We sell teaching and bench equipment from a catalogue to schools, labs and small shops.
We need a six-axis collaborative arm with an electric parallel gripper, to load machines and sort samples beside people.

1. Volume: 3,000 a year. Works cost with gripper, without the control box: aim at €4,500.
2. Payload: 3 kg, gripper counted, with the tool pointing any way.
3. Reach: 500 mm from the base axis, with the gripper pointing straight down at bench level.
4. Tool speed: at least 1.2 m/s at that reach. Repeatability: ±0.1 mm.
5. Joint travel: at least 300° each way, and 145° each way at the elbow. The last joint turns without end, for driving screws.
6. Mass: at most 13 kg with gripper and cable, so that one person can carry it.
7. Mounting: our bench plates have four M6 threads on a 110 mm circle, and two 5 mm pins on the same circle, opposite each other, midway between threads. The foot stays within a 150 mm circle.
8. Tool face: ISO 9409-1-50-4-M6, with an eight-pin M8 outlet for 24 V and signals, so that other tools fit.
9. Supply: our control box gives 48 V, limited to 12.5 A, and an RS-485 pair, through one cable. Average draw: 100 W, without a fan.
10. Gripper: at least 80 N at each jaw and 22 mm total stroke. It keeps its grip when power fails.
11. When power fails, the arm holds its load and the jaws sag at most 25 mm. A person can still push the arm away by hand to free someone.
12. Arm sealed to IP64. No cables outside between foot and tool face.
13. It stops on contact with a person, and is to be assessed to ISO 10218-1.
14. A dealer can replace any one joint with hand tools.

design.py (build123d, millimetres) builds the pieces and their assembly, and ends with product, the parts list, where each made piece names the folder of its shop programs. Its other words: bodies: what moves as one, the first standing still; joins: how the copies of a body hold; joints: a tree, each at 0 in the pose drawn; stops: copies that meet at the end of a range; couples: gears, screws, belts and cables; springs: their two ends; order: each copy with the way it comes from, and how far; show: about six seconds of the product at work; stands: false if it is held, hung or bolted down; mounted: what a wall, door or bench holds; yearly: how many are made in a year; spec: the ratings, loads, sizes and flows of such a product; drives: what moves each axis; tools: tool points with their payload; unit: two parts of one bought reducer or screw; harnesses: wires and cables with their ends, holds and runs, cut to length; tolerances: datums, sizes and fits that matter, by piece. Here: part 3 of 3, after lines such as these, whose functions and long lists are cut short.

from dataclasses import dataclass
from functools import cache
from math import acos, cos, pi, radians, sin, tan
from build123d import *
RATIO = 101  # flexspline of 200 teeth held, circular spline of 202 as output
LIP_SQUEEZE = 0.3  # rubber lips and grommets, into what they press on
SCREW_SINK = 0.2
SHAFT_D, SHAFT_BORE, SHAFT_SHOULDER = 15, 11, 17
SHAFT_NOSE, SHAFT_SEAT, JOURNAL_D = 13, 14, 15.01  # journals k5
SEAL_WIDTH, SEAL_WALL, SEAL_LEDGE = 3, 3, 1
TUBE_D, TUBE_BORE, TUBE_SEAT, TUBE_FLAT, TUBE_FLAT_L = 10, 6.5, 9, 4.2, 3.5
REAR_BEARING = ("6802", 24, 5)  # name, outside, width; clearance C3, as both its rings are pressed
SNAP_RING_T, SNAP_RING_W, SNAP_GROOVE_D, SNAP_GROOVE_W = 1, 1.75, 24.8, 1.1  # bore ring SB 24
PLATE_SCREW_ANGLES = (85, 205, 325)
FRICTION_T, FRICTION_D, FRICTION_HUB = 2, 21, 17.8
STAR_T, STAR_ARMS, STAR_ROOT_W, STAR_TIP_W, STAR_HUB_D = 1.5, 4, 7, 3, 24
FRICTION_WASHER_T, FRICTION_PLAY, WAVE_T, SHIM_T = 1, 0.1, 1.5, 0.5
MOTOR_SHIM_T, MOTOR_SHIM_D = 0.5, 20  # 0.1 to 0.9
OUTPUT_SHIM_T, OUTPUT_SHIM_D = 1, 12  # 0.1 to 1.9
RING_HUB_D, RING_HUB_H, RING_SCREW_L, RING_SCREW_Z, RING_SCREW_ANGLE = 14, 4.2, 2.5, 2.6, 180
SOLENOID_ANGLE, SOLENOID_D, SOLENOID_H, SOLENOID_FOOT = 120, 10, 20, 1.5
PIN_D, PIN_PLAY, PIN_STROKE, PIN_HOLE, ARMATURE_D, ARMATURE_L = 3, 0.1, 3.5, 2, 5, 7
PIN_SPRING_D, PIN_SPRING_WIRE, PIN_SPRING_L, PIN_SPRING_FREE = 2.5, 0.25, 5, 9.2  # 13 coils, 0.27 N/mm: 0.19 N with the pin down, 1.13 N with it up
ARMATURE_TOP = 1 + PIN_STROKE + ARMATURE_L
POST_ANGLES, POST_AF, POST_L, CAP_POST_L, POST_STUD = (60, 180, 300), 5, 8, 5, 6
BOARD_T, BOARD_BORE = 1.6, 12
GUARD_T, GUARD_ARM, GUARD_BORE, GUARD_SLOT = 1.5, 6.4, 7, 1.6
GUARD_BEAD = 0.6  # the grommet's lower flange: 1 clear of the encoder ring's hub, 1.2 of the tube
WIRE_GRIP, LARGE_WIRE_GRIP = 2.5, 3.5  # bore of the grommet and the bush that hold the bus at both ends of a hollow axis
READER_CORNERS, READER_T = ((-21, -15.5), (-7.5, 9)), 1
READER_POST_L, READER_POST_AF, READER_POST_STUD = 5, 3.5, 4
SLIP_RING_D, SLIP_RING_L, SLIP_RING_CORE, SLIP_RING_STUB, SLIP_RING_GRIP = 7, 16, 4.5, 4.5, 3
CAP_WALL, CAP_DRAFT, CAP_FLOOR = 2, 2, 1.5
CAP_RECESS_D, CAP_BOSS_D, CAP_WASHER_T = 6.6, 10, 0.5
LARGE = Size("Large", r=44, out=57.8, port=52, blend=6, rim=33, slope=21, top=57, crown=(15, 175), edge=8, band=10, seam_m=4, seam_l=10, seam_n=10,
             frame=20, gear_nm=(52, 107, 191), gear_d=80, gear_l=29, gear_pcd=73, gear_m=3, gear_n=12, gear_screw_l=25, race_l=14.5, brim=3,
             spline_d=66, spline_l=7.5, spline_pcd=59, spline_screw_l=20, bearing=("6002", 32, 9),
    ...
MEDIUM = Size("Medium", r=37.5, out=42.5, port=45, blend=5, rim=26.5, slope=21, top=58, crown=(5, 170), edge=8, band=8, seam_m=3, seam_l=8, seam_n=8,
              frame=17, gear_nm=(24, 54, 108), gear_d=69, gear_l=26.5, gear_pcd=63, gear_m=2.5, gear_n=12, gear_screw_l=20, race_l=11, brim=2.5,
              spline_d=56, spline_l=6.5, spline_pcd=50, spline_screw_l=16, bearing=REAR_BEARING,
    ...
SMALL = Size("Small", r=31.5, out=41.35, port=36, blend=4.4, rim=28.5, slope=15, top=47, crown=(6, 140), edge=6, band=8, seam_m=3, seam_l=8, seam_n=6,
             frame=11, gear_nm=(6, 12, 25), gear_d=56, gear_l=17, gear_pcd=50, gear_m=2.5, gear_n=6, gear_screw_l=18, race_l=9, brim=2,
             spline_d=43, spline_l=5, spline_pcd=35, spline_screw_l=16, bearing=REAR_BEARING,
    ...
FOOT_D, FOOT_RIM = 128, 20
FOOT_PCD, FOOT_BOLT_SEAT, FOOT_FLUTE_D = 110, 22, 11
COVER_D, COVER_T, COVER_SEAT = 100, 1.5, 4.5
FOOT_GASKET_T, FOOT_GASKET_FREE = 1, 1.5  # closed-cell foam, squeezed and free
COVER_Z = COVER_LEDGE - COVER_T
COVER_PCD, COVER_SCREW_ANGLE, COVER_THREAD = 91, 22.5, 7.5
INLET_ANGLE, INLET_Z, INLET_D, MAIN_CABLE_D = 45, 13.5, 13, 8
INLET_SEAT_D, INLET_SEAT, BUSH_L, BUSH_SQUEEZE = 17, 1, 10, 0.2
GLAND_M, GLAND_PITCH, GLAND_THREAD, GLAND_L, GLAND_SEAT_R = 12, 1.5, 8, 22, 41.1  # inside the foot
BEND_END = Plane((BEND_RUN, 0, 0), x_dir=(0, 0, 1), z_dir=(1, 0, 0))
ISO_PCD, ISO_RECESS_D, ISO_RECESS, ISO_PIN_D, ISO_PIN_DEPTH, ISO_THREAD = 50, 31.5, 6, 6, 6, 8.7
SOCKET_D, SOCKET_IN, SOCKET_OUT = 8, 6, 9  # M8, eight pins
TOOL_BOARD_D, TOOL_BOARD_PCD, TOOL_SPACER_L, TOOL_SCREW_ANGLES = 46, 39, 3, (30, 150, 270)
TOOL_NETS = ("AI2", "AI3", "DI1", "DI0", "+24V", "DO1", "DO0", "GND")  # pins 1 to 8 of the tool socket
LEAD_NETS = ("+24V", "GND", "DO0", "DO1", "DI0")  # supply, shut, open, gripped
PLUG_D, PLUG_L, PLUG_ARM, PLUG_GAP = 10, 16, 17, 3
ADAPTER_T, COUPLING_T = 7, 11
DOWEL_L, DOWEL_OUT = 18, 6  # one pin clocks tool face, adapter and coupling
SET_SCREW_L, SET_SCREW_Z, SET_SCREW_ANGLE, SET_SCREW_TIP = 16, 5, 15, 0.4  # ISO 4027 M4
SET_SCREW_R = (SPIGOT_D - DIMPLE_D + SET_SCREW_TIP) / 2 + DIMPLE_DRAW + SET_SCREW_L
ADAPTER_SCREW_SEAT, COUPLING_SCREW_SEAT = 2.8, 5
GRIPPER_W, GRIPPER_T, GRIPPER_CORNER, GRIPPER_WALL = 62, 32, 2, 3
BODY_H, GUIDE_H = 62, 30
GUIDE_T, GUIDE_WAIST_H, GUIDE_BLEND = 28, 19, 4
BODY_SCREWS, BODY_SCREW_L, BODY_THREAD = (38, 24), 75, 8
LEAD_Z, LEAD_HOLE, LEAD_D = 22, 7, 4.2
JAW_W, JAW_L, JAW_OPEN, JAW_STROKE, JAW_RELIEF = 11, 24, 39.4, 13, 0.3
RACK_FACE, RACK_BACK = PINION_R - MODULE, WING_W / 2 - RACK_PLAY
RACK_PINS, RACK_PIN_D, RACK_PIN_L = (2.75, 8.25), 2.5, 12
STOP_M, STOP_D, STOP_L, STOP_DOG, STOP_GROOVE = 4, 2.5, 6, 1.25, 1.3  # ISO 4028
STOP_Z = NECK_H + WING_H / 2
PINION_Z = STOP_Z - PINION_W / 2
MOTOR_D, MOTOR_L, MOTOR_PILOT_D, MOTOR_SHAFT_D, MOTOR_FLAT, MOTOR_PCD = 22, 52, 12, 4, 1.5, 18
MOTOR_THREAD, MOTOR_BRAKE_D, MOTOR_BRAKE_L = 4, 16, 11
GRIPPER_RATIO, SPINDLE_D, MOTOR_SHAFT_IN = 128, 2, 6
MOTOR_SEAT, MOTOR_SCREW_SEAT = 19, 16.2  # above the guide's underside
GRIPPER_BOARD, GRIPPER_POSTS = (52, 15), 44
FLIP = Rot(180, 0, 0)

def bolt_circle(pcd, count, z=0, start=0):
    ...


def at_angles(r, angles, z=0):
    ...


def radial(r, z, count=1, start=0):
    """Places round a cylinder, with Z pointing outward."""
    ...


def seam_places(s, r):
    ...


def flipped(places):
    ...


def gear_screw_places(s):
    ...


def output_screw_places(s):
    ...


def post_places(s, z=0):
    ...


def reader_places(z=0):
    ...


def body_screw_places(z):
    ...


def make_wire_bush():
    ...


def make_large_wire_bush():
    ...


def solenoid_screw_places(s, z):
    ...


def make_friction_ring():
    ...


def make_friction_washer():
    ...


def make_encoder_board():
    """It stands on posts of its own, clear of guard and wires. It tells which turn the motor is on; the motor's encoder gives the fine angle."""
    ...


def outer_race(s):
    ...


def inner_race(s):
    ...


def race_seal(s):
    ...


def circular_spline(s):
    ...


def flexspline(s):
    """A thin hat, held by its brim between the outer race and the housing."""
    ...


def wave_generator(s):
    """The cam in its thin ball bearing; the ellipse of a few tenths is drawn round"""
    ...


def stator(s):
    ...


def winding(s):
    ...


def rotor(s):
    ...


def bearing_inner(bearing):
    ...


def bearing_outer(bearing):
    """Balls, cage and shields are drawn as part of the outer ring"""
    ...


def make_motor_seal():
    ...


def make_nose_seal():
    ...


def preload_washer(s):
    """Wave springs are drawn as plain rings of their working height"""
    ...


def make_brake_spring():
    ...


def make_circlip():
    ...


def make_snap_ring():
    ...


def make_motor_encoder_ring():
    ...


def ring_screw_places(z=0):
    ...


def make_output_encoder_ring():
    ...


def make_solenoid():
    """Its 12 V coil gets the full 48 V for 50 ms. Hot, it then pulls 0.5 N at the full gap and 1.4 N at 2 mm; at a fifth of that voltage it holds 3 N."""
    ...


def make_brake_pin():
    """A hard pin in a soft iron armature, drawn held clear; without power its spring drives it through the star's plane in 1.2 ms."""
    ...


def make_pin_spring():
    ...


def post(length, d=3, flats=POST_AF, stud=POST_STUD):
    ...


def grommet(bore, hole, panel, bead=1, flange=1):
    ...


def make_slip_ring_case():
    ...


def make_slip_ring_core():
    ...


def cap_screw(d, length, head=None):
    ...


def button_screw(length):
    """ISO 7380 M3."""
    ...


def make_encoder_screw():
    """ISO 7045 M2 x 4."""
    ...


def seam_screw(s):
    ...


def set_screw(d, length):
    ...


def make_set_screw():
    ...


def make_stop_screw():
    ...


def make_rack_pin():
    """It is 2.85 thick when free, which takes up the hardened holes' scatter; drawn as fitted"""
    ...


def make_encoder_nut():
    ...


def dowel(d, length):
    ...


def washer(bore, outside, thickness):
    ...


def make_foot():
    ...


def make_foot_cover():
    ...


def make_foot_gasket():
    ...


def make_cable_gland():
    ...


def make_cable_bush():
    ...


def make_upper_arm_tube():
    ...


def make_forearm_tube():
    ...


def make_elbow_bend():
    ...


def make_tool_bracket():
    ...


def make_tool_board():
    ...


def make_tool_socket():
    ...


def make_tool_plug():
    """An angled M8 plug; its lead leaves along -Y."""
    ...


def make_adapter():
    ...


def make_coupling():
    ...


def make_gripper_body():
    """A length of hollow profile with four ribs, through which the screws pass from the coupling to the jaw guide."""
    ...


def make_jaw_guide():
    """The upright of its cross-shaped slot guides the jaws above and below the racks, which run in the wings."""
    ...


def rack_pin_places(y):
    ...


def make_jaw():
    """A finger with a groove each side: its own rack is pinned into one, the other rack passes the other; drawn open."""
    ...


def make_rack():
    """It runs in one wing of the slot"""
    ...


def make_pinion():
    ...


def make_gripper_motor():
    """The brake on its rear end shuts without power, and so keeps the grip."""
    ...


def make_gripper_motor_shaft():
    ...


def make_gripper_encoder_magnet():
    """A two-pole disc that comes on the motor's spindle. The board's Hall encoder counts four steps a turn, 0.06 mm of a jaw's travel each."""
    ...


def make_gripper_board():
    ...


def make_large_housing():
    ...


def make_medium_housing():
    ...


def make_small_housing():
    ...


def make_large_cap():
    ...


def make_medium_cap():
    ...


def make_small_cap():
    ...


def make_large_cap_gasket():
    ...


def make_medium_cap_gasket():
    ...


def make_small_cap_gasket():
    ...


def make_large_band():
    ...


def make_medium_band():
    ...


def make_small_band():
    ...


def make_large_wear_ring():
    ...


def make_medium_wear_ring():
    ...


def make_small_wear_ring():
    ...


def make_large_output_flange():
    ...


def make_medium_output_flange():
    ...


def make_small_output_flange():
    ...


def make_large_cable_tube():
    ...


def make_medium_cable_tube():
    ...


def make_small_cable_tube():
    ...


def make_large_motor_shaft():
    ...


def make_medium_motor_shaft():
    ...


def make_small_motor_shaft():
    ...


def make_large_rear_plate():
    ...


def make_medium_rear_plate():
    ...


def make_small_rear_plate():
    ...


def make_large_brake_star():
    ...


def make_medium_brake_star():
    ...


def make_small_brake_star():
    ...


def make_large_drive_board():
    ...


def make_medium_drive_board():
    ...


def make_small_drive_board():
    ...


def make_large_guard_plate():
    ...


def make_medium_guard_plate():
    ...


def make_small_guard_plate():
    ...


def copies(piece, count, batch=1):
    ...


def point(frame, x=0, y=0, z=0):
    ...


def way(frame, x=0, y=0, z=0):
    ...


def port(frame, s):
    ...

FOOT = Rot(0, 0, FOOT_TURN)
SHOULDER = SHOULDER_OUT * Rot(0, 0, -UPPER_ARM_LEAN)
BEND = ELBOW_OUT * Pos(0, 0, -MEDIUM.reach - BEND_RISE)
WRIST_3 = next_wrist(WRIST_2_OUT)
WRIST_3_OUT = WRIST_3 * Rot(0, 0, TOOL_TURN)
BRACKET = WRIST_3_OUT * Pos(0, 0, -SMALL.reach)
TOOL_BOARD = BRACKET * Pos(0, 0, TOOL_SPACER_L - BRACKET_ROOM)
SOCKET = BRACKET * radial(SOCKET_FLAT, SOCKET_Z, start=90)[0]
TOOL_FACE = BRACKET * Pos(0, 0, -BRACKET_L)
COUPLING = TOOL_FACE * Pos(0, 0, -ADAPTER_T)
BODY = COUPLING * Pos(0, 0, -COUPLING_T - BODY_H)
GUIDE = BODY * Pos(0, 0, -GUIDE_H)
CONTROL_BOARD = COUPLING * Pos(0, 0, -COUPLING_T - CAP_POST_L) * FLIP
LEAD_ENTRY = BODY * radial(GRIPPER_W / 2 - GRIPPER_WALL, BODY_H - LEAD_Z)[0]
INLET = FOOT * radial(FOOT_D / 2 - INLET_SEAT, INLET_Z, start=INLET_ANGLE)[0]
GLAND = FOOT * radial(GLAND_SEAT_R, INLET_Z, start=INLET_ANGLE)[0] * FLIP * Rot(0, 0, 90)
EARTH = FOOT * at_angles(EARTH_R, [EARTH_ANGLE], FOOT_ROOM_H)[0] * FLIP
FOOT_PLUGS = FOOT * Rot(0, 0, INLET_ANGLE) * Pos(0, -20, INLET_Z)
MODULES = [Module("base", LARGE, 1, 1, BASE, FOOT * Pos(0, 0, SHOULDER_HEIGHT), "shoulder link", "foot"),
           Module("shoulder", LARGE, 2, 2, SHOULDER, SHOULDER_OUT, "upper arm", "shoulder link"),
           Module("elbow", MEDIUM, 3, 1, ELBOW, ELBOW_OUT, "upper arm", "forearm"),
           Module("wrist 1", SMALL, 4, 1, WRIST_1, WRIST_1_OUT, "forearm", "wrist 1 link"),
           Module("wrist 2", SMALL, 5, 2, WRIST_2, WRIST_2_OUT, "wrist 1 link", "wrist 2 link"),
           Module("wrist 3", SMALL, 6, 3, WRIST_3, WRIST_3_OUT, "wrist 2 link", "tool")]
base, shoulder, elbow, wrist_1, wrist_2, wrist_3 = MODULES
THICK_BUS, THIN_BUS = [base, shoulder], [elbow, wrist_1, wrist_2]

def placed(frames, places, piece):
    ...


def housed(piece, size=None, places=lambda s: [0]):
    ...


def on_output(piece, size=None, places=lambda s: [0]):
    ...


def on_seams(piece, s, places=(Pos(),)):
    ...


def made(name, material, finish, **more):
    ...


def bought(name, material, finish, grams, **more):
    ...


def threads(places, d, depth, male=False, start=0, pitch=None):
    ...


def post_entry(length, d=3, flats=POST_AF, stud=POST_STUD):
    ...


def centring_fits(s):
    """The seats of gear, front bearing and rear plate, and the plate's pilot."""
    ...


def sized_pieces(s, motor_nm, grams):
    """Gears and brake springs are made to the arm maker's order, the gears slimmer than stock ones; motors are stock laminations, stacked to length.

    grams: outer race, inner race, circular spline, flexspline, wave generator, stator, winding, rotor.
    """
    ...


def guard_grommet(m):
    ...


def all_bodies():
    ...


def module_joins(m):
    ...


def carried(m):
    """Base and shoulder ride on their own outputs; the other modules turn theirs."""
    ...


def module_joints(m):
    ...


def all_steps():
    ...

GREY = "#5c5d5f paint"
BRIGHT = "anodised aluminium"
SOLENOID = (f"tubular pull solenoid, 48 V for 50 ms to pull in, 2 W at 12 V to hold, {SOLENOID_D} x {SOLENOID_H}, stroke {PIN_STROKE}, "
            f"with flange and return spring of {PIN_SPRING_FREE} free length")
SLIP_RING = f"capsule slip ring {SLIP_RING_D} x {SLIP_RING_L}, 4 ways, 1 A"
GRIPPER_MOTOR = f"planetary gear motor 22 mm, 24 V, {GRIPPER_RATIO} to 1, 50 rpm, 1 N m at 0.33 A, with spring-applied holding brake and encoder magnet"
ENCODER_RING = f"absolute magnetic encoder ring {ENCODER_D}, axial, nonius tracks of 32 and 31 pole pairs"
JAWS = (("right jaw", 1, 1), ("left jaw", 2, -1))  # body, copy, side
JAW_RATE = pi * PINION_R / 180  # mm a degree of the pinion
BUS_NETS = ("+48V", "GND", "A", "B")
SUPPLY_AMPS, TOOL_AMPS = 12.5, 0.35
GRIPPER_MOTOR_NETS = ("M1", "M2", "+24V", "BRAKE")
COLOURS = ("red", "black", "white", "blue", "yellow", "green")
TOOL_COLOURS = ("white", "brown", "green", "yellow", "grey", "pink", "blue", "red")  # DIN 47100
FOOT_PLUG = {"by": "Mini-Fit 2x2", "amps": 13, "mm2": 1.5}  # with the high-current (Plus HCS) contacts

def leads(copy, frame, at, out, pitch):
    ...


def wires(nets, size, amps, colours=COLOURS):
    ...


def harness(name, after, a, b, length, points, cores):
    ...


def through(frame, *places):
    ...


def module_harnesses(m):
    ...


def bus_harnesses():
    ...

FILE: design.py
def main_cable():
    nets, colours = (*BUS_NETS, "PE"), (*COLOURS[:4], "green-yellow")
    sizes, amps = ("1.5 mm2", "1.5 mm2", "0.14 mm2", "0.14 mm2", "1.5 mm2"), (SUPPLY_AMPS, SUPPLY_AMPS, 0.05, 0.05, 0)
    targets = [f"plug.{pin}" for pin in range(1, 5)] + ["earth.1"]
    return {"name": "main cable", "after": "Cable gland-1",
            "ends": {"control box": {"by": "open", "at": point(INLET, z=18), "out": way(INLET, z=-1)},
                     "strip": {"on": "Cable gland-1", "by": "strip", "at": point(GLAND, z=GLAND_L + 4), "along": way(INLET, z=-1)},
                     "plug": {**FOOT_PLUG, "mates": "bus through base.b", "at": point(FOOT_PLUGS), "out": way(FOOT_PLUGS, x=-1),
                              "fitted_in_place": True},
                     "earth": {"on": "Earth screw-1", "by": "ring M4", "at": point(EARTH), "out": way(EARTH, x=-1), "row": way(EARTH, z=1),
                               "after": "Earth screw-1"}},
            "holds": {"gland": {"by": "Cable gland-1", "at": point(GLAND, z=GLAND_L - 6), "along": way(INLET, z=-1)}},
            "runs": [["control box", 18 + FOOT_D / 2 - INLET_SEAT - GLAND_SEAT_R + GLAND_L - 6, "gland", 10, "strip"], ["strip", 56, "earth"],
                     ["strip", 70, point(FOOT_PLUGS, -20, 10), "plug"]],
            "cables": [{"kind": "5x1.5 screened cable grey", "d": MAIN_CABLE_D, "from": "control box", "to": "strip",
                        "cores": [[net, str(pin), str(pin), f"{colour} {size}", load]
                                  for pin, (net, colour, size, load) in enumerate(zip(nets, colours, sizes, amps), 1)]}],
            "wires": [[net, f"strip.{pin}", target, f"{size} flex {colour}", load]
                      for pin, (net, target, colour, size, load) in enumerate(zip(nets, targets, colours, sizes, amps), 1)]}


def tool_harnesses():
    pins = [TOOL_NETS.index(net) + 1 for net in LEAD_NETS]
    motor_top, entry = MOTOR_SEAT + MOTOR_L, GUIDE_H + BODY_H - LEAD_Z
    lead = {"name": "gripper lead", "after": "Lead grommet-1",
            "ends": {"plug": {"on": "Tool socket-1", "drawn": "Tool plug-1", "by": "M8 8", "at": point(SOCKET, y=-PLUG_ARM, z=PLUG_GAP + PLUG_L - PLUG_D / 2),
                              "out": way(SOCKET, z=1), "exit": way(SOCKET, y=-1)},
                     "a": {"on": "Gripper body-1", "by": "strip", "at": point(LEAD_ENTRY, z=-4), "along": way(LEAD_ENTRY, z=-1)},
                     "b": {"board": "Gripper board-1", "ref": "J1", "fitted_in_place": True}},
            "holds": {"grommet": {"by": "Lead grommet-1", "at": point(LEAD_ENTRY, z=GRIPPER_WALL / 2), "along": way(LEAD_ENTRY, z=-1)}},
            "runs": [["plug", 112, *through(BRACKET, (36, 38, -18), (50, 23, -38), (54, 9, -60)), "grommet", 5.5, "a"],
                     ["a", 75, *through(GUIDE, (19, 4, entry - 8), (20, 0, entry - 26), (16, -5, entry - 8)), "b"]],
            "cables": [{"kind": "5x0.14 cable", "d": LEAD_D, "from": "plug", "to": "a",
                        "cores": [[net, str(pin), str(k), TOOL_COLOURS[pin - 1], 0.5] for k, (net, pin) in enumerate(zip(LEAD_NETS, pins), 1)]}],
            "wires": wires(LEAD_NETS, "0.14 mm2", 0.5, [TOOL_COLOURS[pin - 1] for pin in pins])}
    return [harness("tool socket", "Tool socket-1", {**leads("Tool socket-1", SOCKET, (0, 0, -SOCKET_IN), (0, 0, -1), 0.8), "row": way(SOCKET, y=1)},
                    {"board": "Tool board-1", "ref": "J2", "fitted_in_place": True},
                    55, through(BRACKET, (3, 14, -8), (13, 5, -8), (20, -4, -10)), wires(TOOL_NETS, "AWG30 PTFE", 0.6, TOOL_COLOURS)),
            lead,
            harness("gripper motor", "Gripper body-1",
                    {**leads("Gripper motor-1", GUIDE, (-MOTOR_D / 2, 0, motor_top - 3), (-1, 0, 0), 1), "row": way(GUIDE, y=1)},
                    {"board": "Gripper board-1", "ref": "J2"},
                    75, through(GUIDE, (-16, 3, motor_top - 12), (-20, 0, motor_top - 30), (-24, -3, motor_top - 8)),
                    wires(GRIPPER_MOTOR_NETS, "AWG26 PTFE", 0.35))]


def all_harnesses():
    return [main_cable(), *bus_harnesses(), *[entry for m in MODULES for entry in module_harnesses(m)], *tool_harnesses()]


if __name__ == "__main__":
    assembly = Compound(children=[
        FOOT * make_foot(),  # Foot-1
        FOOT * Pos(0, 0, COVER_Z) * make_foot_cover(),  # Foot cover-1
        *placed([FOOT], flipped(bolt_circle(COVER_PCD, 4, COVER_Z, COVER_SCREW_ANGLE)), button_screw(8)),  # Cover screw
        FOOT * Pos(0, 0, COVER_SEAT - FOOT_GASKET_FREE) * make_foot_gasket(),  # Foot gasket-1
        GLAND * make_cable_gland(),  # Cable gland-1
        INLET * make_cable_bush(),  # Cable bush-1
        EARTH * washer(4.3, 8, 0.8),  # Earth washer-1
        EARTH * Pos(0, 0, 0.8) * cap_screw(4, 8),  # Earth screw-1
        port(SHOULDER, LARGE) * make_upper_arm_tube(),  # Upper arm tube-1
        BEND * make_elbow_bend(),  # Elbow bend-1
        BEND * BEND_END.location * make_forearm_tube(),  # Forearm tube-1
        *housed(make_large_housing(), LARGE),  # Large housing
        *housed(make_large_cap(), LARGE),  # Large cap
        *housed(make_large_cap_gasket(), LARGE, lambda s: [s.rim_plane.location]),  # Large cap gasket
        *on_seams(make_large_band(), LARGE),  # Large band
        *on_seams(seam_screw(LARGE), LARGE, seam_places(LARGE, LARGE.lip_r - SCREW_SINK)),  # Large seam screw
        *housed(make_large_wear_ring(), LARGE, lambda s: [-s.out]),  # Large wear ring
        *on_output(make_large_output_flange(), LARGE, lambda s: [-s.reach]),  # Large output flange
        *on_output(cap_screw(LARGE.gear_m, LARGE.spline_screw_l), LARGE, output_screw_places),  # Large output screw
        *housed(make_large_cable_tube(), LARGE),  # Large cable tube
        *on_output(circular_spline(LARGE), LARGE),  # Large circular spline
        *on_output(inner_race(LARGE), LARGE),  # Large inner race
        *housed(outer_race(LARGE), LARGE),  # Large outer race
        *housed(race_seal(LARGE), LARGE),  # Large race seal
        *housed(flexspline(LARGE), LARGE),  # Large flexspline
        *housed(wave_generator(LARGE), LARGE),  # Large wave generator
        *housed(cap_screw(LARGE.gear_m, LARGE.gear_screw_l), LARGE, gear_screw_places),  # Large gear screw
        *housed(bearing_outer(LARGE.bearing), LARGE, lambda s: [s.z_bearing]),  # Large front bearing outer
        *housed(bearing_inner(LARGE.bearing), LARGE, lambda s: [s.z_bearing]),  # Large front bearing inner
        *housed(preload_washer(LARGE), LARGE, lambda s: [s.z_seat]),  # Large preload washer
        *housed(make_brake_spring(), LARGE, lambda s: [s.z_wave]),  # Large brake spring
        *housed(make_large_motor_shaft(), LARGE),  # Large motor shaft
        *housed(stator(LARGE), LARGE, lambda s: [s.z_stack]),  # Large stator
        *housed(winding(LARGE), LARGE, lambda s: [s.z_stack]),  # Large winding
        *housed(rotor(LARGE), LARGE, lambda s: [s.z_stack]),  # Large rotor
        *housed(make_large_rear_plate(), LARGE, lambda s: [s.z_plate]),  # Large rear plate
        *housed(make_large_brake_star(), LARGE, lambda s: [Pos(0, 0, s.z_star) * Rot(0, 0, SOLENOID_ANGLE)]),  # Large brake star
        *housed(make_large_drive_board(), LARGE, lambda s: [s.z_board]),  # Large drive board
        *housed(make_large_guard_plate(), LARGE, lambda s: [s.z_guard]),  # Large guard plate
        *housed(make_medium_housing(), MEDIUM),  # Medium housing
        *housed(make_medium_cap(), MEDIUM),  # Medium cap
        *housed(make_medium_cap_gasket(), MEDIUM, lambda s: [s.rim_plane.location]),  # Medium cap gasket
        *on_seams(make_medium_band(), MEDIUM),  # Medium band
        *on_seams(seam_screw(MEDIUM), MEDIUM, seam_places(MEDIUM, MEDIUM.lip_r - SCREW_SINK)),  # Medium seam screw
        *housed(make_medium_wear_ring(), MEDIUM, lambda s: [-s.out]),  # Medium wear ring
        *on_output(make_medium_output_flange(), MEDIUM, lambda s: [-s.reach]),  # Medium output flange
        *on_output(cap_screw(MEDIUM.gear_m, MEDIUM.spline_screw_l), MEDIUM, output_screw_places),  # Medium output screw
        *housed(make_medium_cable_tube(), MEDIUM),  # Medium cable tube
        *on_output(circular_spline(MEDIUM), MEDIUM),  # Medium circular spline
        *on_output(inner_race(MEDIUM), MEDIUM),  # Medium inner race
        *housed(outer_race(MEDIUM), MEDIUM),  # Medium outer race
        *housed(race_seal(MEDIUM), MEDIUM),  # Medium race seal
        *housed(flexspline(MEDIUM), MEDIUM),  # Medium flexspline
        *housed(wave_generator(MEDIUM), MEDIUM),  # Medium wave generator
        *housed(cap_screw(MEDIUM.gear_m, MEDIUM.gear_screw_l), MEDIUM, gear_screw_places),  # Medium gear screw
        *housed(bearing_outer(MEDIUM.bearing), MEDIUM, lambda s: [s.z_bearing]),  # Medium front bearing outer
        *housed(bearing_inner(MEDIUM.bearing), MEDIUM, lambda s: [s.z_bearing]),  # Medium front bearing inner
        *housed(preload_washer(MEDIUM), MEDIUM, lambda s: [s.z_seat]),  # Medium preload washer
        *housed(make_brake_spring(), MEDIUM, lambda s: [s.z_wave]),  # Medium brake spring
        *housed(make_medium_motor_shaft(), MEDIUM),  # Medium motor shaft
        *housed(stator(MEDIUM), MEDIUM, lambda s: [s.z_stack]),  # Medium stator
        *housed(winding(MEDIUM), MEDIUM, lambda s: [s.z_stack]),  # Medium winding
        *housed(rotor(MEDIUM), MEDIUM, lambda s: [s.z_stack]),  # Medium rotor
        *housed(make_medium_rear_plate(), MEDIUM, lambda s: [s.z_plate]),  # Medium rear plate
        *housed(make_medium_brake_star(), MEDIUM, lambda s: [Pos(0, 0, s.z_star) * Rot(0, 0, SOLENOID_ANGLE)]),  # Medium brake star
        *housed(make_medium_drive_board(), MEDIUM, lambda s: [s.z_board]),  # Medium drive board
        *housed(make_medium_guard_plate(), MEDIUM, lambda s: [s.z_guard]),  # Medium guard plate
        *housed(make_small_housing(), SMALL),  # Small housing

        *housed(make_small_cap(), SMALL),  # Small cap
        *housed(make_small_cap_gasket(), SMALL, lambda s: [s.rim_plane.location]),  # Small cap gasket
        *on_seams(make_small_band(), SMALL),  # Small band
        *on_seams(seam_screw(SMALL), SMALL, seam_places(SMALL, SMALL.lip_r - SCREW_SINK)),  # Small seam screw
        *housed(make_small_wear_ring(), SMALL, lambda s: [-s.out]),  # Small wear ring
        *on_output(make_small_output_flange(), SMALL, lambda s: [-s.reach]),  # Small output flange
        *on_output(cap_screw(SMALL.gear_m, SMALL.spline_screw_l), SMALL, output_screw_places),  # Small output screw
        *housed(make_small_cable_tube(), SMALL),  # Small cable tube
        *on_output(circular_spline(SMALL), SMALL),  # Small circular spline
        *on_output(inner_race(SMALL), SMALL),  # Small inner race
        *housed(outer_race(SMALL), SMALL),  # Small outer race
        *housed(race_seal(SMALL), SMALL),  # Small race seal
        *housed(flexspline(SMALL), SMALL),  # Small flexspline
        *housed(wave_generator(SMALL), SMALL),  # Small wave generator
        *housed(cap_screw(SMALL.gear_m, SMALL.gear_screw_l), SMALL, gear_screw_places),  # Small gear screw
        *housed(bearing_outer(SMALL.bearing), SMALL, lambda s: [s.z_bearing]),  # Small front bearing outer
        *housed(bearing_inner(SMALL.bearing), SMALL, lambda s: [s.z_bearing]),  # Small front bearing inner
        *housed(preload_washer(SMALL), SMALL, lambda s: [s.z_seat]),  # Small preload washer
        *housed(make_brake_spring(), SMALL, lambda s: [s.z_wave]),  # Small brake spring
        *housed(make_small_motor_shaft(), SMALL),  # Small motor shaft
        *housed(stator(SMALL), SMALL, lambda s: [s.z_stack]),  # Small stator
        *housed(winding(SMALL), SMALL, lambda s: [s.z_stack]),  # Small winding
        *housed(rotor(SMALL), SMALL, lambda s: [s.z_stack]),  # Small rotor
        *housed(make_small_rear_plate(), SMALL, lambda s: [s.z_plate]),  # Small rear plate
        *housed(make_small_brake_star(), SMALL, lambda s: [Pos(0, 0, s.z_star) * Rot(0, 0, SOLENOID_ANGLE)]),  # Small brake star
        *housed(make_small_drive_board(), SMALL, lambda s: [s.z_board]),  # Small drive board
        *housed(make_small_guard_plate(), SMALL, lambda s: [s.z_guard]),  # Small guard plate
        *housed(make_motor_seal(), places=lambda s: [Pos(0, 0, s.z_web + SEAL_WIDTH) * FLIP]),  # Motor seal
        *on_output(make_nose_seal(), places=lambda s: [-s.out - SEAL_WIDTH]),  # Nose seal
        *housed(bearing_outer(REAR_BEARING), places=lambda s: [s.z_plate]),  # Rear bearing outer
        *housed(bearing_inner(REAR_BEARING), places=lambda s: [s.z_plate]),  # Rear bearing inner
        *housed(make_snap_ring(), places=lambda s: [s.z_plate - SNAP_RING_T]),  # Snap ring
        *housed(cap_screw(3, 16), places=lambda s: at_angles(s.post_r, PLATE_SCREW_ANGLES, s.z_deck)),  # Plate screw
        *housed(make_friction_ring(), places=lambda s: [Pos(0, 0, s.z_star) * FLIP]),  # Friction ring
        *housed(make_friction_washer(), places=lambda s: [s.z_star + STAR_T]),  # Friction washer
        *housed(washer(SHAFT_D + 0.1, FRICTION_D, SHIM_T), places=lambda s: [s.z_clip - SHIM_T]),  # Brake shim
        *housed(make_circlip(), places=lambda s: [s.z_clip]),  # Circlip
        *housed(make_solenoid(), places=lambda s: [s.solenoid]),  # Solenoid
        *housed(make_brake_pin(), places=lambda s: [s.solenoid]),  # Brake pin
        *housed(make_pin_spring(), places=lambda s: [s.solenoid * Pos(0, 0, ARMATURE_TOP)]),  # Pin spring
        *housed(cap_screw(2, 6), places=lambda s: solenoid_screw_places(s, s.z_deck + SOLENOID_FOOT)),  # Solenoid screw
        *housed(washer(SHAFT_SEAT + 0.1, MOTOR_SHIM_D, MOTOR_SHIM_T), places=lambda s: [s.z_ring_seat]),  # Motor encoder shim
        *housed(make_motor_encoder_ring(), places=lambda s: [s.z_ring]),  # Motor encoder ring
        *housed(washer(TUBE_SEAT + 0.1, OUTPUT_SHIM_D, OUTPUT_SHIM_T), places=lambda s: [s.z_output_seat]),  # Output encoder shim
        *housed(make_output_encoder_ring(), places=lambda s: [s.z_output_ring]),  # Output encoder ring
        *housed(set_screw(2, RING_SCREW_L), places=lambda s: ring_screw_places(s.z_output_ring)),  # Ring screw
        *housed(post(POST_L), places=lambda s: post_places(s, s.z_deck) + post_places(s, s.z_board + BOARD_T)),  # Board post
        *housed(post(CAP_POST_L), places=lambda s: post_places(s, s.z_guard + GUARD_T)),  # Cap post
        *housed(washer(3, 6, CAP_WASHER_T), places=lambda s: post_places(s, s.z_boss + CAP_FLOOR)),  # Cap washer
        *housed(button_screw(5), places=lambda s: post_places(s, s.z_boss + CAP_FLOOR + CAP_WASHER_T)),  # Cap screw
        *housed(grommet(LARGE_WIRE_GRIP, GUARD_BORE, GUARD_T, GUARD_BEAD), LARGE, lambda s: [s.z_guard]),  # Large guard grommet
        *placed([m.seam for m in THICK_BUS], [FLIP], make_large_wire_bush()),  # Large wire bush
        *[m.housing * Pos(0, 0, m.size.z_guard) * grommet(WIRE_GRIP, GUARD_BORE, GUARD_T, GUARD_BEAD) for m in THIN_BUS],  # Guard grommet
        *placed([m.seam for m in THIN_BUS], [FLIP], make_wire_bush()),  # Wire bush
        *housed(post(READER_POST_L, 2, READER_POST_AF, READER_POST_STUD), places=lambda s: reader_places(s.z_board + BOARD_T)),  # Encoder post
        *housed(make_encoder_board(), places=lambda s: [s.z_reader]),  # Encoder board
        *housed(make_encoder_screw(), places=lambda s: reader_places(s.z_reader + READER_T)),  # Encoder screw
        *housed(make_encoder_nut(), places=lambda s: flipped(reader_places(s.z_board))),  # Encoder nut
        WRIST_3 * Pos(0, 0, SMALL.z_guard) * grommet(SLIP_RING_GRIP, GUARD_BORE, GUARD_T, GUARD_BEAD),  # Slip ring grommet-1
        WRIST_3_OUT * Pos(0, 0, SMALL.z_tube) * make_slip_ring_case(),  # Slip ring case-1
        WRIST_3 * Pos(0, 0, SMALL.z_tube) * make_slip_ring_core(),  # Slip ring core-1
        BRACKET * make_tool_bracket(),  # Tool bracket-1
        TOOL_BOARD * make_tool_board(),  # Tool board-1
        *placed([TOOL_BOARD], at_angles(TOOL_BOARD_PCD / 2, TOOL_SCREW_ANGLES, -TOOL_SPACER_L), washer(2.7, 5, TOOL_SPACER_L)),  # Tool board spacer
        *placed([TOOL_BOARD], at_angles(TOOL_BOARD_PCD / 2, TOOL_SCREW_ANGLES, BOARD_T), cap_screw(2.5, 10)),  # Tool board screw
        SOCKET * make_tool_socket(),  # Tool socket-1
        SOCKET * Pos(0, 0, PLUG_GAP) * make_tool_plug(),  # Tool plug-1
        TOOL_FACE * make_adapter(),  # Adapter-1
        TOOL_FACE * Pos(0, ISO_PCD / 2, -ADAPTER_T - DOWEL_OUT) * dowel(ISO_PIN_D, DOWEL_L),  # Adapter dowel-1
        *placed([TOOL_FACE], flipped(bolt_circle(ISO_PCD, 4, -ADAPTER_SCREW_SEAT, 45)), cap_screw(6, 10, head=4)),  # Adapter screw
        COUPLING * make_coupling(),  # Coupling-1
        *placed([COUPLING], radial(SET_SCREW_R, -SET_SCREW_Z, 4, SET_SCREW_ANGLE), make_set_screw()),  # Set screw
        *placed([COUPLING], body_screw_places(-COUPLING_SCREW_SEAT), cap_screw(3, BODY_SCREW_L)),  # Coupling screw
        *placed([CONTROL_BOARD], bolt_circle(GRIPPER_POSTS, 2, -CAP_POST_L), post(CAP_POST_L)),  # Gripper post
        CONTROL_BOARD * make_gripper_board(),  # Gripper board-1
        *placed([CONTROL_BOARD], bolt_circle(GRIPPER_POSTS, 2, BOARD_T), button_screw(5)),  # Gripper board screw
        BODY * make_gripper_body(),  # Gripper body-1
        LEAD_ENTRY * grommet(LEAD_D - 2 * LIP_SQUEEZE, LEAD_HOLE, GRIPPER_WALL),  # Lead grommet-1
        GUIDE * make_jaw_guide(),  # Jaw guide-1
        GUIDE * Pos(0, 0, MOTOR_SEAT) * make_gripper_motor(),  # Gripper motor-1
        GUIDE * Pos(0, 0, PINION_Z) * make_gripper_motor_shaft(),  # Gripper motor shaft-1
        GUIDE * Pos(0, 0, MOTOR_SEAT) * make_gripper_encoder_magnet(),  # Gripper encoder magnet-1
        *placed([GUIDE], flipped(bolt_circle(MOTOR_PCD, 2, MOTOR_SCREW_SEAT)), cap_screw(2, 6)),  # Motor screw
        GUIDE * Pos(0, 0, PINION_Z) * make_pinion(),  # Pinion-1
        *placed([GUIDE], at_angles(0, (0, 180)), make_jaw()),  # Jaw
        *placed([GUIDE], at_angles(0, (0, 180)), make_rack()),  # Rack
        *placed([GUIDE, GUIDE * Rot(0, 0, 180)], rack_pin_places(RACK_BACK - 0.5 - RACK_PIN_L), make_rack_pin()),  # Rack pin
        *placed([GUIDE], radial(GUIDE_T / 2, STOP_Z, 2, 90), make_stop_screw()),  # Stop screw
    ])

product = {
    "name": "Six-axis collaborative arm with parallel gripper",
    "yearly": 3000,
    "pieces": {
        **sized_pieces(LARGE, 0.65, (161, 176, 70, 55, 88, 123, 55, 62)),
        **sized_pieces(MEDIUM, 0.33, (97, 117, 44, 39, 52, 70, 39, 36)),
        **sized_pieces(SMALL, 0.1, (63, 56, 28, 23, 12, 37, 22, 17)),
        **made("Foot", "aluminium 6061-T6", BRIGHT),
        **made("Foot cover", "aluminium 5052-H32", "aluminium"),
        **made("Foot gasket", "foam", "black rubber"),
        **made("Cable bush", "rubber EPDM", "black rubber"),
        **made("Large wire bush", "rubber NBR", "black rubber"),
        **made("Wire bush", "rubber NBR", "black rubber"),
        **made("Upper arm tube", "aluminium 6061-T6", BRIGHT),
        **made("Elbow bend", "aluminium A356", GREY),
        **made("Forearm tube", "aluminium 6061-T6", BRIGHT),
        **made("Friction ring", "phosphor bronze", "bronze"),
        **made("Friction washer", "phosphor bronze", "bronze"),
        **made("Encoder board", "FR4", "green"),
        **made("Tool bracket", "aluminium 6061-T6", BRIGHT),
        **made("Tool board", "FR4", "green"),
        **made("Adapter", "aluminium 6061-T6", BRIGHT),
        **made("Coupling", "aluminium 6061-T6", BRIGHT),
        **made("Gripper body", "aluminium 6063-T6", "#262626 paint"),  # anodised and dyed black
        **made("Jaw guide", "aluminium 6061-T6", BRIGHT),
        **made("Jaw", "stainless steel 420", "grey steel"),
        **made("Rack", "case-hardening steel 16MnCr5", "blackened steel"),
        **made("Pinion", "steel C45", "steel"),
        **made("Gripper board", "FR4", "green"),
        "Rear bearing inner": {"bought": f"BEARING {REAR_BEARING[0]}"},
        "Rear bearing outer": {"bought": f"BEARING {REAR_BEARING[0]}"},
        "Motor seal": bought("rotary shaft seal 15 x 21 x 3, type G, NBR", "rubber NBR", "green rubber", 1.3),
        "Nose seal": bought("rotary shaft seal 13 x 19 x 3, type G, NBR", "rubber NBR", "green rubber", 1.1),
        "Brake shim": bought("shim ring DIN 988 15 x 21 x 0.5", "steel", "steel", 0.65),  # picked from 0.3 to 0.7 to set the slip torque
        "Circlip": bought("shaft circlip DIN 471 15 x 1, groove 14.3 x 1.1", "spring steel", "blackened steel", 0.7, flexible=True),
        "Snap ring": bought(f"snap ring for bores SB 24, {SNAP_RING_T} x {SNAP_RING_W}, groove {SNAP_GROOVE_D} x {SNAP_GROOVE_W}", "spring steel",
                            "blackened steel", 0.9, flexible=True),
        "Motor encoder shim": bought(f"shim ring DIN 988 {SHAFT_SEAT} x {MOTOR_SHIM_D} x {MOTOR_SHIM_T}", "steel", "steel", 0.6),
        "Output encoder shim": bought(f"precision shim ring {TUBE_SEAT} x {OUTPUT_SHIM_D} x {OUTPUT_SHIM_T}", "steel", "steel", 0.4),
        "Motor encoder ring": bought(f"{ENCODER_RING}, bore {SHAFT_SEAT}", "steel with bonded ferrite", "dark grey steel", 8.5),
        "Output encoder ring": bought(f"{ENCODER_RING}, bore {TUBE_SEAT}", "steel with bonded ferrite", "dark grey steel", 10,
                                      threads=threads(ring_screw_places(), 2, RING_SCREW_L)),
        "Solenoid": bought(SOLENOID, "steel and copper", "zinc steel", 10),
        "Brake pin": bought(SOLENOID, "hardened steel", "steel", 1.4),
        "Pin spring": bought(SOLENOID, "spring steel", "steel", 0.05, flexible=True),
        "Large guard grommet": bought(f"rubber grommet {LARGE_WIRE_GRIP} x {GUARD_BORE} x {GUARD_T}", "rubber NBR", "black rubber", 0.2),
        "Guard grommet": bought(f"rubber grommet {WIRE_GRIP} x {GUARD_BORE} x {GUARD_T}", "rubber NBR", "black rubber", 0.2),
        "Slip ring grommet": bought(f"rubber grommet {SLIP_RING_GRIP} x {GUARD_BORE} x {GUARD_T}", "rubber NBR", "black rubber", 0.2),
        "Lead grommet": bought("rubber grommet 3.6 x 7 x 3", "rubber NBR", "black rubber", 0.3),
        "Slip ring case": bought(SLIP_RING, "stainless steel", "steel", 3),
        "Slip ring core": bought(SLIP_RING, "PBT with gold rings", "black plastic", 1),
        "Tool socket": bought("circular connector M8 A, 8 pins, panel, front mount, 30 V, 1.5 A", "brass", "nickel", 5,
                              threads=threads([Pos()], SOCKET_D, SOCKET_IN, male=True, pitch=0.5)
                              + threads([FLIP], SOCKET_D, SOCKET_OUT, male=True, start=2, pitch=1)),
        # only the plug's coupling nut turns; it is drawn as one with the body
        "Tool plug": bought("circular connector plug M8 A, 8 pins, angled, with coupling nut", "PA6 and brass", "black plastic", 6,
                            threads=threads([FLIP], SOCKET_D, SOCKET_OUT - PLUG_GAP, pitch=1)),
        "Gripper motor": bought(GRIPPER_MOTOR, "steel", "steel", 108, threads=threads(flipped(bolt_circle(MOTOR_PCD, 2)), 2, MOTOR_THREAD)),
        "Gripper motor shaft": bought(GRIPPER_MOTOR, "steel", "bright steel", 2),
        "Gripper encoder magnet": bought(GRIPPER_MOTOR, "steel with neodymium magnet", "nickel", 1.7),
        "Board post": post_entry(POST_L),
        "Cap post": post_entry(CAP_POST_L),
        "Gripper post": post_entry(CAP_POST_L),
        "Encoder post": post_entry(READER_POST_L, 2, READER_POST_AF, READER_POST_STUD),
        "Tool board spacer": bought("spacer sleeve 2.7 x 5 x 3, nylon", "PA6", "white plastic", 0.05),
        "Adapter screw": bought("low head socket screw DIN 7984 M6 x 10", "steel", "zinc steel", 3.8, threads=threads([Pos()], 6, 10, male=True)),
        "Plate screw": {"bought": "ISO4762 M3x16"},
        "Solenoid screw": {"bought": "ISO4762 M2x6"},
        "Encoder screw": {"bought": "ISO7045 M2x4"},
        "Encoder nut": {"bought": "ISO4032 M2"},
        "Ring screw": {"bought": f"ISO4026 M2x{RING_SCREW_L}"},
        "Cap washer": bought("sealing washer 3 x 6 x 0.5, nylon", "PA6", "white plastic", 0.01),
        "Cable gland": bought(f"cable gland M{GLAND_M} x {GLAND_PITCH}, wide range, for cables of 5 to 8", "brass", "nickel", 14,
                              threads=threads([Pos()], GLAND_M, GLAND_THREAD, male=True, pitch=GLAND_PITCH)),
        "Cap screw": {"bought": "ISO7380 M3x5", "finish": "stainless steel"},
        "Cover screw": {"bought": "ISO7380 M3x8"},
        "Earth screw": {"bought": "ISO4762 M4x8"},
        "Earth washer": bought("serrated lock washer DIN 6798 A 4.3", "spring steel", "zinc steel", 0.15),  # its teeth are left off
        "Tool board screw": {"bought": "ISO4762 M2.5x10"},
        "Adapter dowel": {"bought": f"ISO2338 {ISO_PIN_D}x{DOWEL_L}"},
        "Set screw": bought(f"cone point set screw ISO 4027 M4 x {SET_SCREW_L}", "steel", "blackened steel", 1.1,
                            threads=threads([Pos()], 4, SET_SCREW_L - 2, male=True)),
        "Coupling screw": {"bought": f"ISO4762 M3x{BODY_SCREW_L}"},
        "Motor screw": {"bought": "ISO4762 M2x6"},
        "Gripper board screw": {"bought": "ISO7380 M3x5"},
        "Rack pin": bought(f"slotted spring pin ISO 8752 {RACK_PIN_D} x {RACK_PIN_L}, heavy duty, 4.38 kN", "spring steel", "steel", 0.27, flexible=True),
        "Stop screw": bought(f"dog point set screw ISO 4028 M{STOP_M} x {STOP_L}", "steel", "blackened steel", 0.5,
                             threads=threads([Pos()], STOP_M, STOP_L - STOP_DOG, male=True)),
    },
    "tolerances": {**centring_fits(LARGE), **centring_fits(MEDIUM), **centring_fits(SMALL)},
    "bodies": all_bodies(),
    # screws and posts take thread locker, but for those of caps and earth; gear and output screws are class 12.9; the gears' faces take flange sealant
    "joins": [*[join for m in MODULES for join in module_joins(m)],
              ["Cable bush-1", "Foot-1", "press"], ["Slip ring case-1", wrist_3.own("cable tube"), "glue"],
              ["Slip ring core-1", guard_grommet(wrist_3), "press"],
              ["Adapter dowel-1", "Adapter-1", "press"], ["Pinion-1", "Gripper motor shaft-1", "glue"],
              *[[pin, f"{piece}-{k}", "press"] for _, k, _ in JAWS for pin in copies("Rack pin", 2, k) for piece in ("Jaw", "Rack")]],
    "joints": [*[joint for m in MODULES for joint in module_joints(m)],
               {"name": "grip", "type": "hinge", "on": "tool", "moves": "pinion", "at": point(GUIDE, z=MOTOR_SEAT), "axis": way(GUIDE, z=1),
                "range": [0, int(JAW_STROKE / JAW_RATE)]},
               {"name": "grip rotor", "type": "hinge", "on": "tool", "moves": "grip rotor", "at": point(GUIDE, z=MOTOR_SEAT + MOTOR_L), "axis": way(GUIDE, z=1)},
               *[{"name": jaw, "type": "slide", "on": "tool", "moves": jaw, "at": point(GUIDE, side * JAW_OPEN / 2, z=STOP_Z), "axis": way(GUIDE, x=-side),
                  "range": [0, JAW_STROKE]} for jaw, _, side in JAWS]],
    "stops": [*[{"joint": f"{m.axis} brake", "at": at, "between": [m.one("Brake pin"), m.one("Solenoid")]} for m in MODULES for at in (0, PIN_STROKE)],
              *[{"joint": jaw, "at": at, "between": [f"Rack-{k}", f"Stop screw-{k}"]} for jaw, k, _ in JAWS for at in (0, JAW_STROKE)]],
    "couples": [*[{"follows": f"{m.axis} rotor", "drive": m.axis, "ratio": -RATIO if carried(m) else RATIO, "unit": True,
                   "between": [m.own("wave generator"), m.own("flexspline" if carried(m) else "circular spline")]} for m in MODULES],
                {"follows": "grip rotor", "drive": "grip", "ratio": GRIPPER_RATIO, "unit": True, "between": ["Gripper encoder magnet-1", "Gripper motor shaft-1"]},
                *[{"follows": jaw, "drive": "grip", "ratio": JAW_RATE, "between": [f"Rack-{k}", "Pinion-1"]} for jaw, k, _ in JAWS]],
    "springs": [{"copy": m.one("Pin spring"), "from": [m.housing_body, point(m.housing * m.size.solenoid, z=ARMATURE_TOP + PIN_SPRING_L)],
                 "to": [f"{m.axis} brake pin", point(m.housing * m.size.solenoid, z=ARMATURE_TOP)]} for m in MODULES],
    # rated: the lesser of the gear's rating for life and the motor's torque after the gear (47, 22 and 6 N m)
    "drives": [*[{"joint": m.axis, "by": [m.own("stator"), m.own("rotor")], "rated": m.size.rated, "peak": m.size.peak, "speed": m.size.speed, "brake": True}
                 for m in MODULES],
               {"joint": "grip", "by": ["Gripper motor-1", "Gripper motor shaft-1"], "rated": 1, "peak": 1, "speed": 300, "brake": True}],
    # the payload counts the gripper. The wrists' rating carries all of it in the jaws with the tool within 30 degrees of plumb, and 2.5 kg in any attitude
    "tools": [{"on": "Tool bracket-1", "at": point(TOOL_FACE), "payload_kg": 3}],
    # 48 V comes by the main cable from the control box: a 600 W supply that limits itself to 12.5 A and shuts down on a short, the stop button's
    # contactors and, on the arm's side of these, the braking chopper. A stop first ramps the joints down, then opens the contactors.
    # The arm takes 2.1 A on average and 7 A in a fast loaded move. At rated torque and full speed a large joint takes 4.8 A, the elbow 2.4, a wrist 1.5.
    # With the RS-485 pair the 48 V runs from drive board to drive board, by 15 A plugs up to the elbow and 9 A plugs beyond, and through the slip ring
    # to the tool board. The elbow's board has a slow 6.3 A fuse before wrists and tool (4.9 A at their ratings, 9 A for a second at peak torque),
    # and the last wrist's a 0.5 A fuse before the 1 A slip ring (J6). Every board on the pair has a suppressor at its socket.
    # Each drive board: 48 V, 40 kHz bridge to its motor (J3), with bulk capacitors, a voltage sense and a suppressor that clamps under 75 V;
    # 100 V converters give 5 V, which stops under 39 V, for the motor's encoder (on the board), the output's encoder (J5) and, through 3.3 V, the
    # controller and a second processor that checks it, and 12 V for the gate drivers, which runs only while that second processor allows it.
    # The brake solenoid (J4) hangs on 48 V through two switches in series, one for each processor: 0.67 A for 50 ms, then 0.13 A at 20% duty.
    # So a lost bus or a fault frees the motor and drops the pin.
    # Tool board: fused 24 V, 0.6 A, two protected outputs and four inputs to the M8 socket.
    # Gripper board: 24 V bridge and brake switch to the gripper's motor (J2), and a Hall encoder over the motor's magnet for the jaws' position.
    "harnesses": all_harnesses(),
    "order": all_steps(),
    "show": [{"move": {"shoulder": 38, "elbow": 22, "wrist 1": 60}, "seconds": 1.3},
             {"move": {"grip": 140}, "seconds": 0.5},
             {"move": {"base": 45, "shoulder": 10, "elbow": -15, "wrist 1": -5, "wrist 2": -70, "wrist 3": 90}, "seconds": 1.3},
             {"move": {"base": 110, "shoulder": 45, "elbow": 5, "wrist 1": 50, "wrist 2": 0, "wrist 3": 200}, "seconds": 1.4},
             {"move": {"grip": 0}, "seconds": 0.5},
             {"move": {"base": 0, "shoulder": 0, "elbow": 0, "wrist 1": 0, "wrist 3": 0}, "seconds": 1.5}],
    "stands": False,
    "mounted": ["Foot-1"],
    "spec": {"grams": 11600, "volts": 48, "watts": 100, "ip": 64, "mates": [["Foot-1", f"PCD {FOOT_PCD}"], ["Tool bracket-1", f"PCD {ISO_PCD}"]],
             "work": [{"drive": "grip", "by": "motor", "out": "right jaw", "travel": int(JAW_STROKE / JAW_RATE) * JAW_RATE, "newtons": 80, "rated": 1000}]},
}
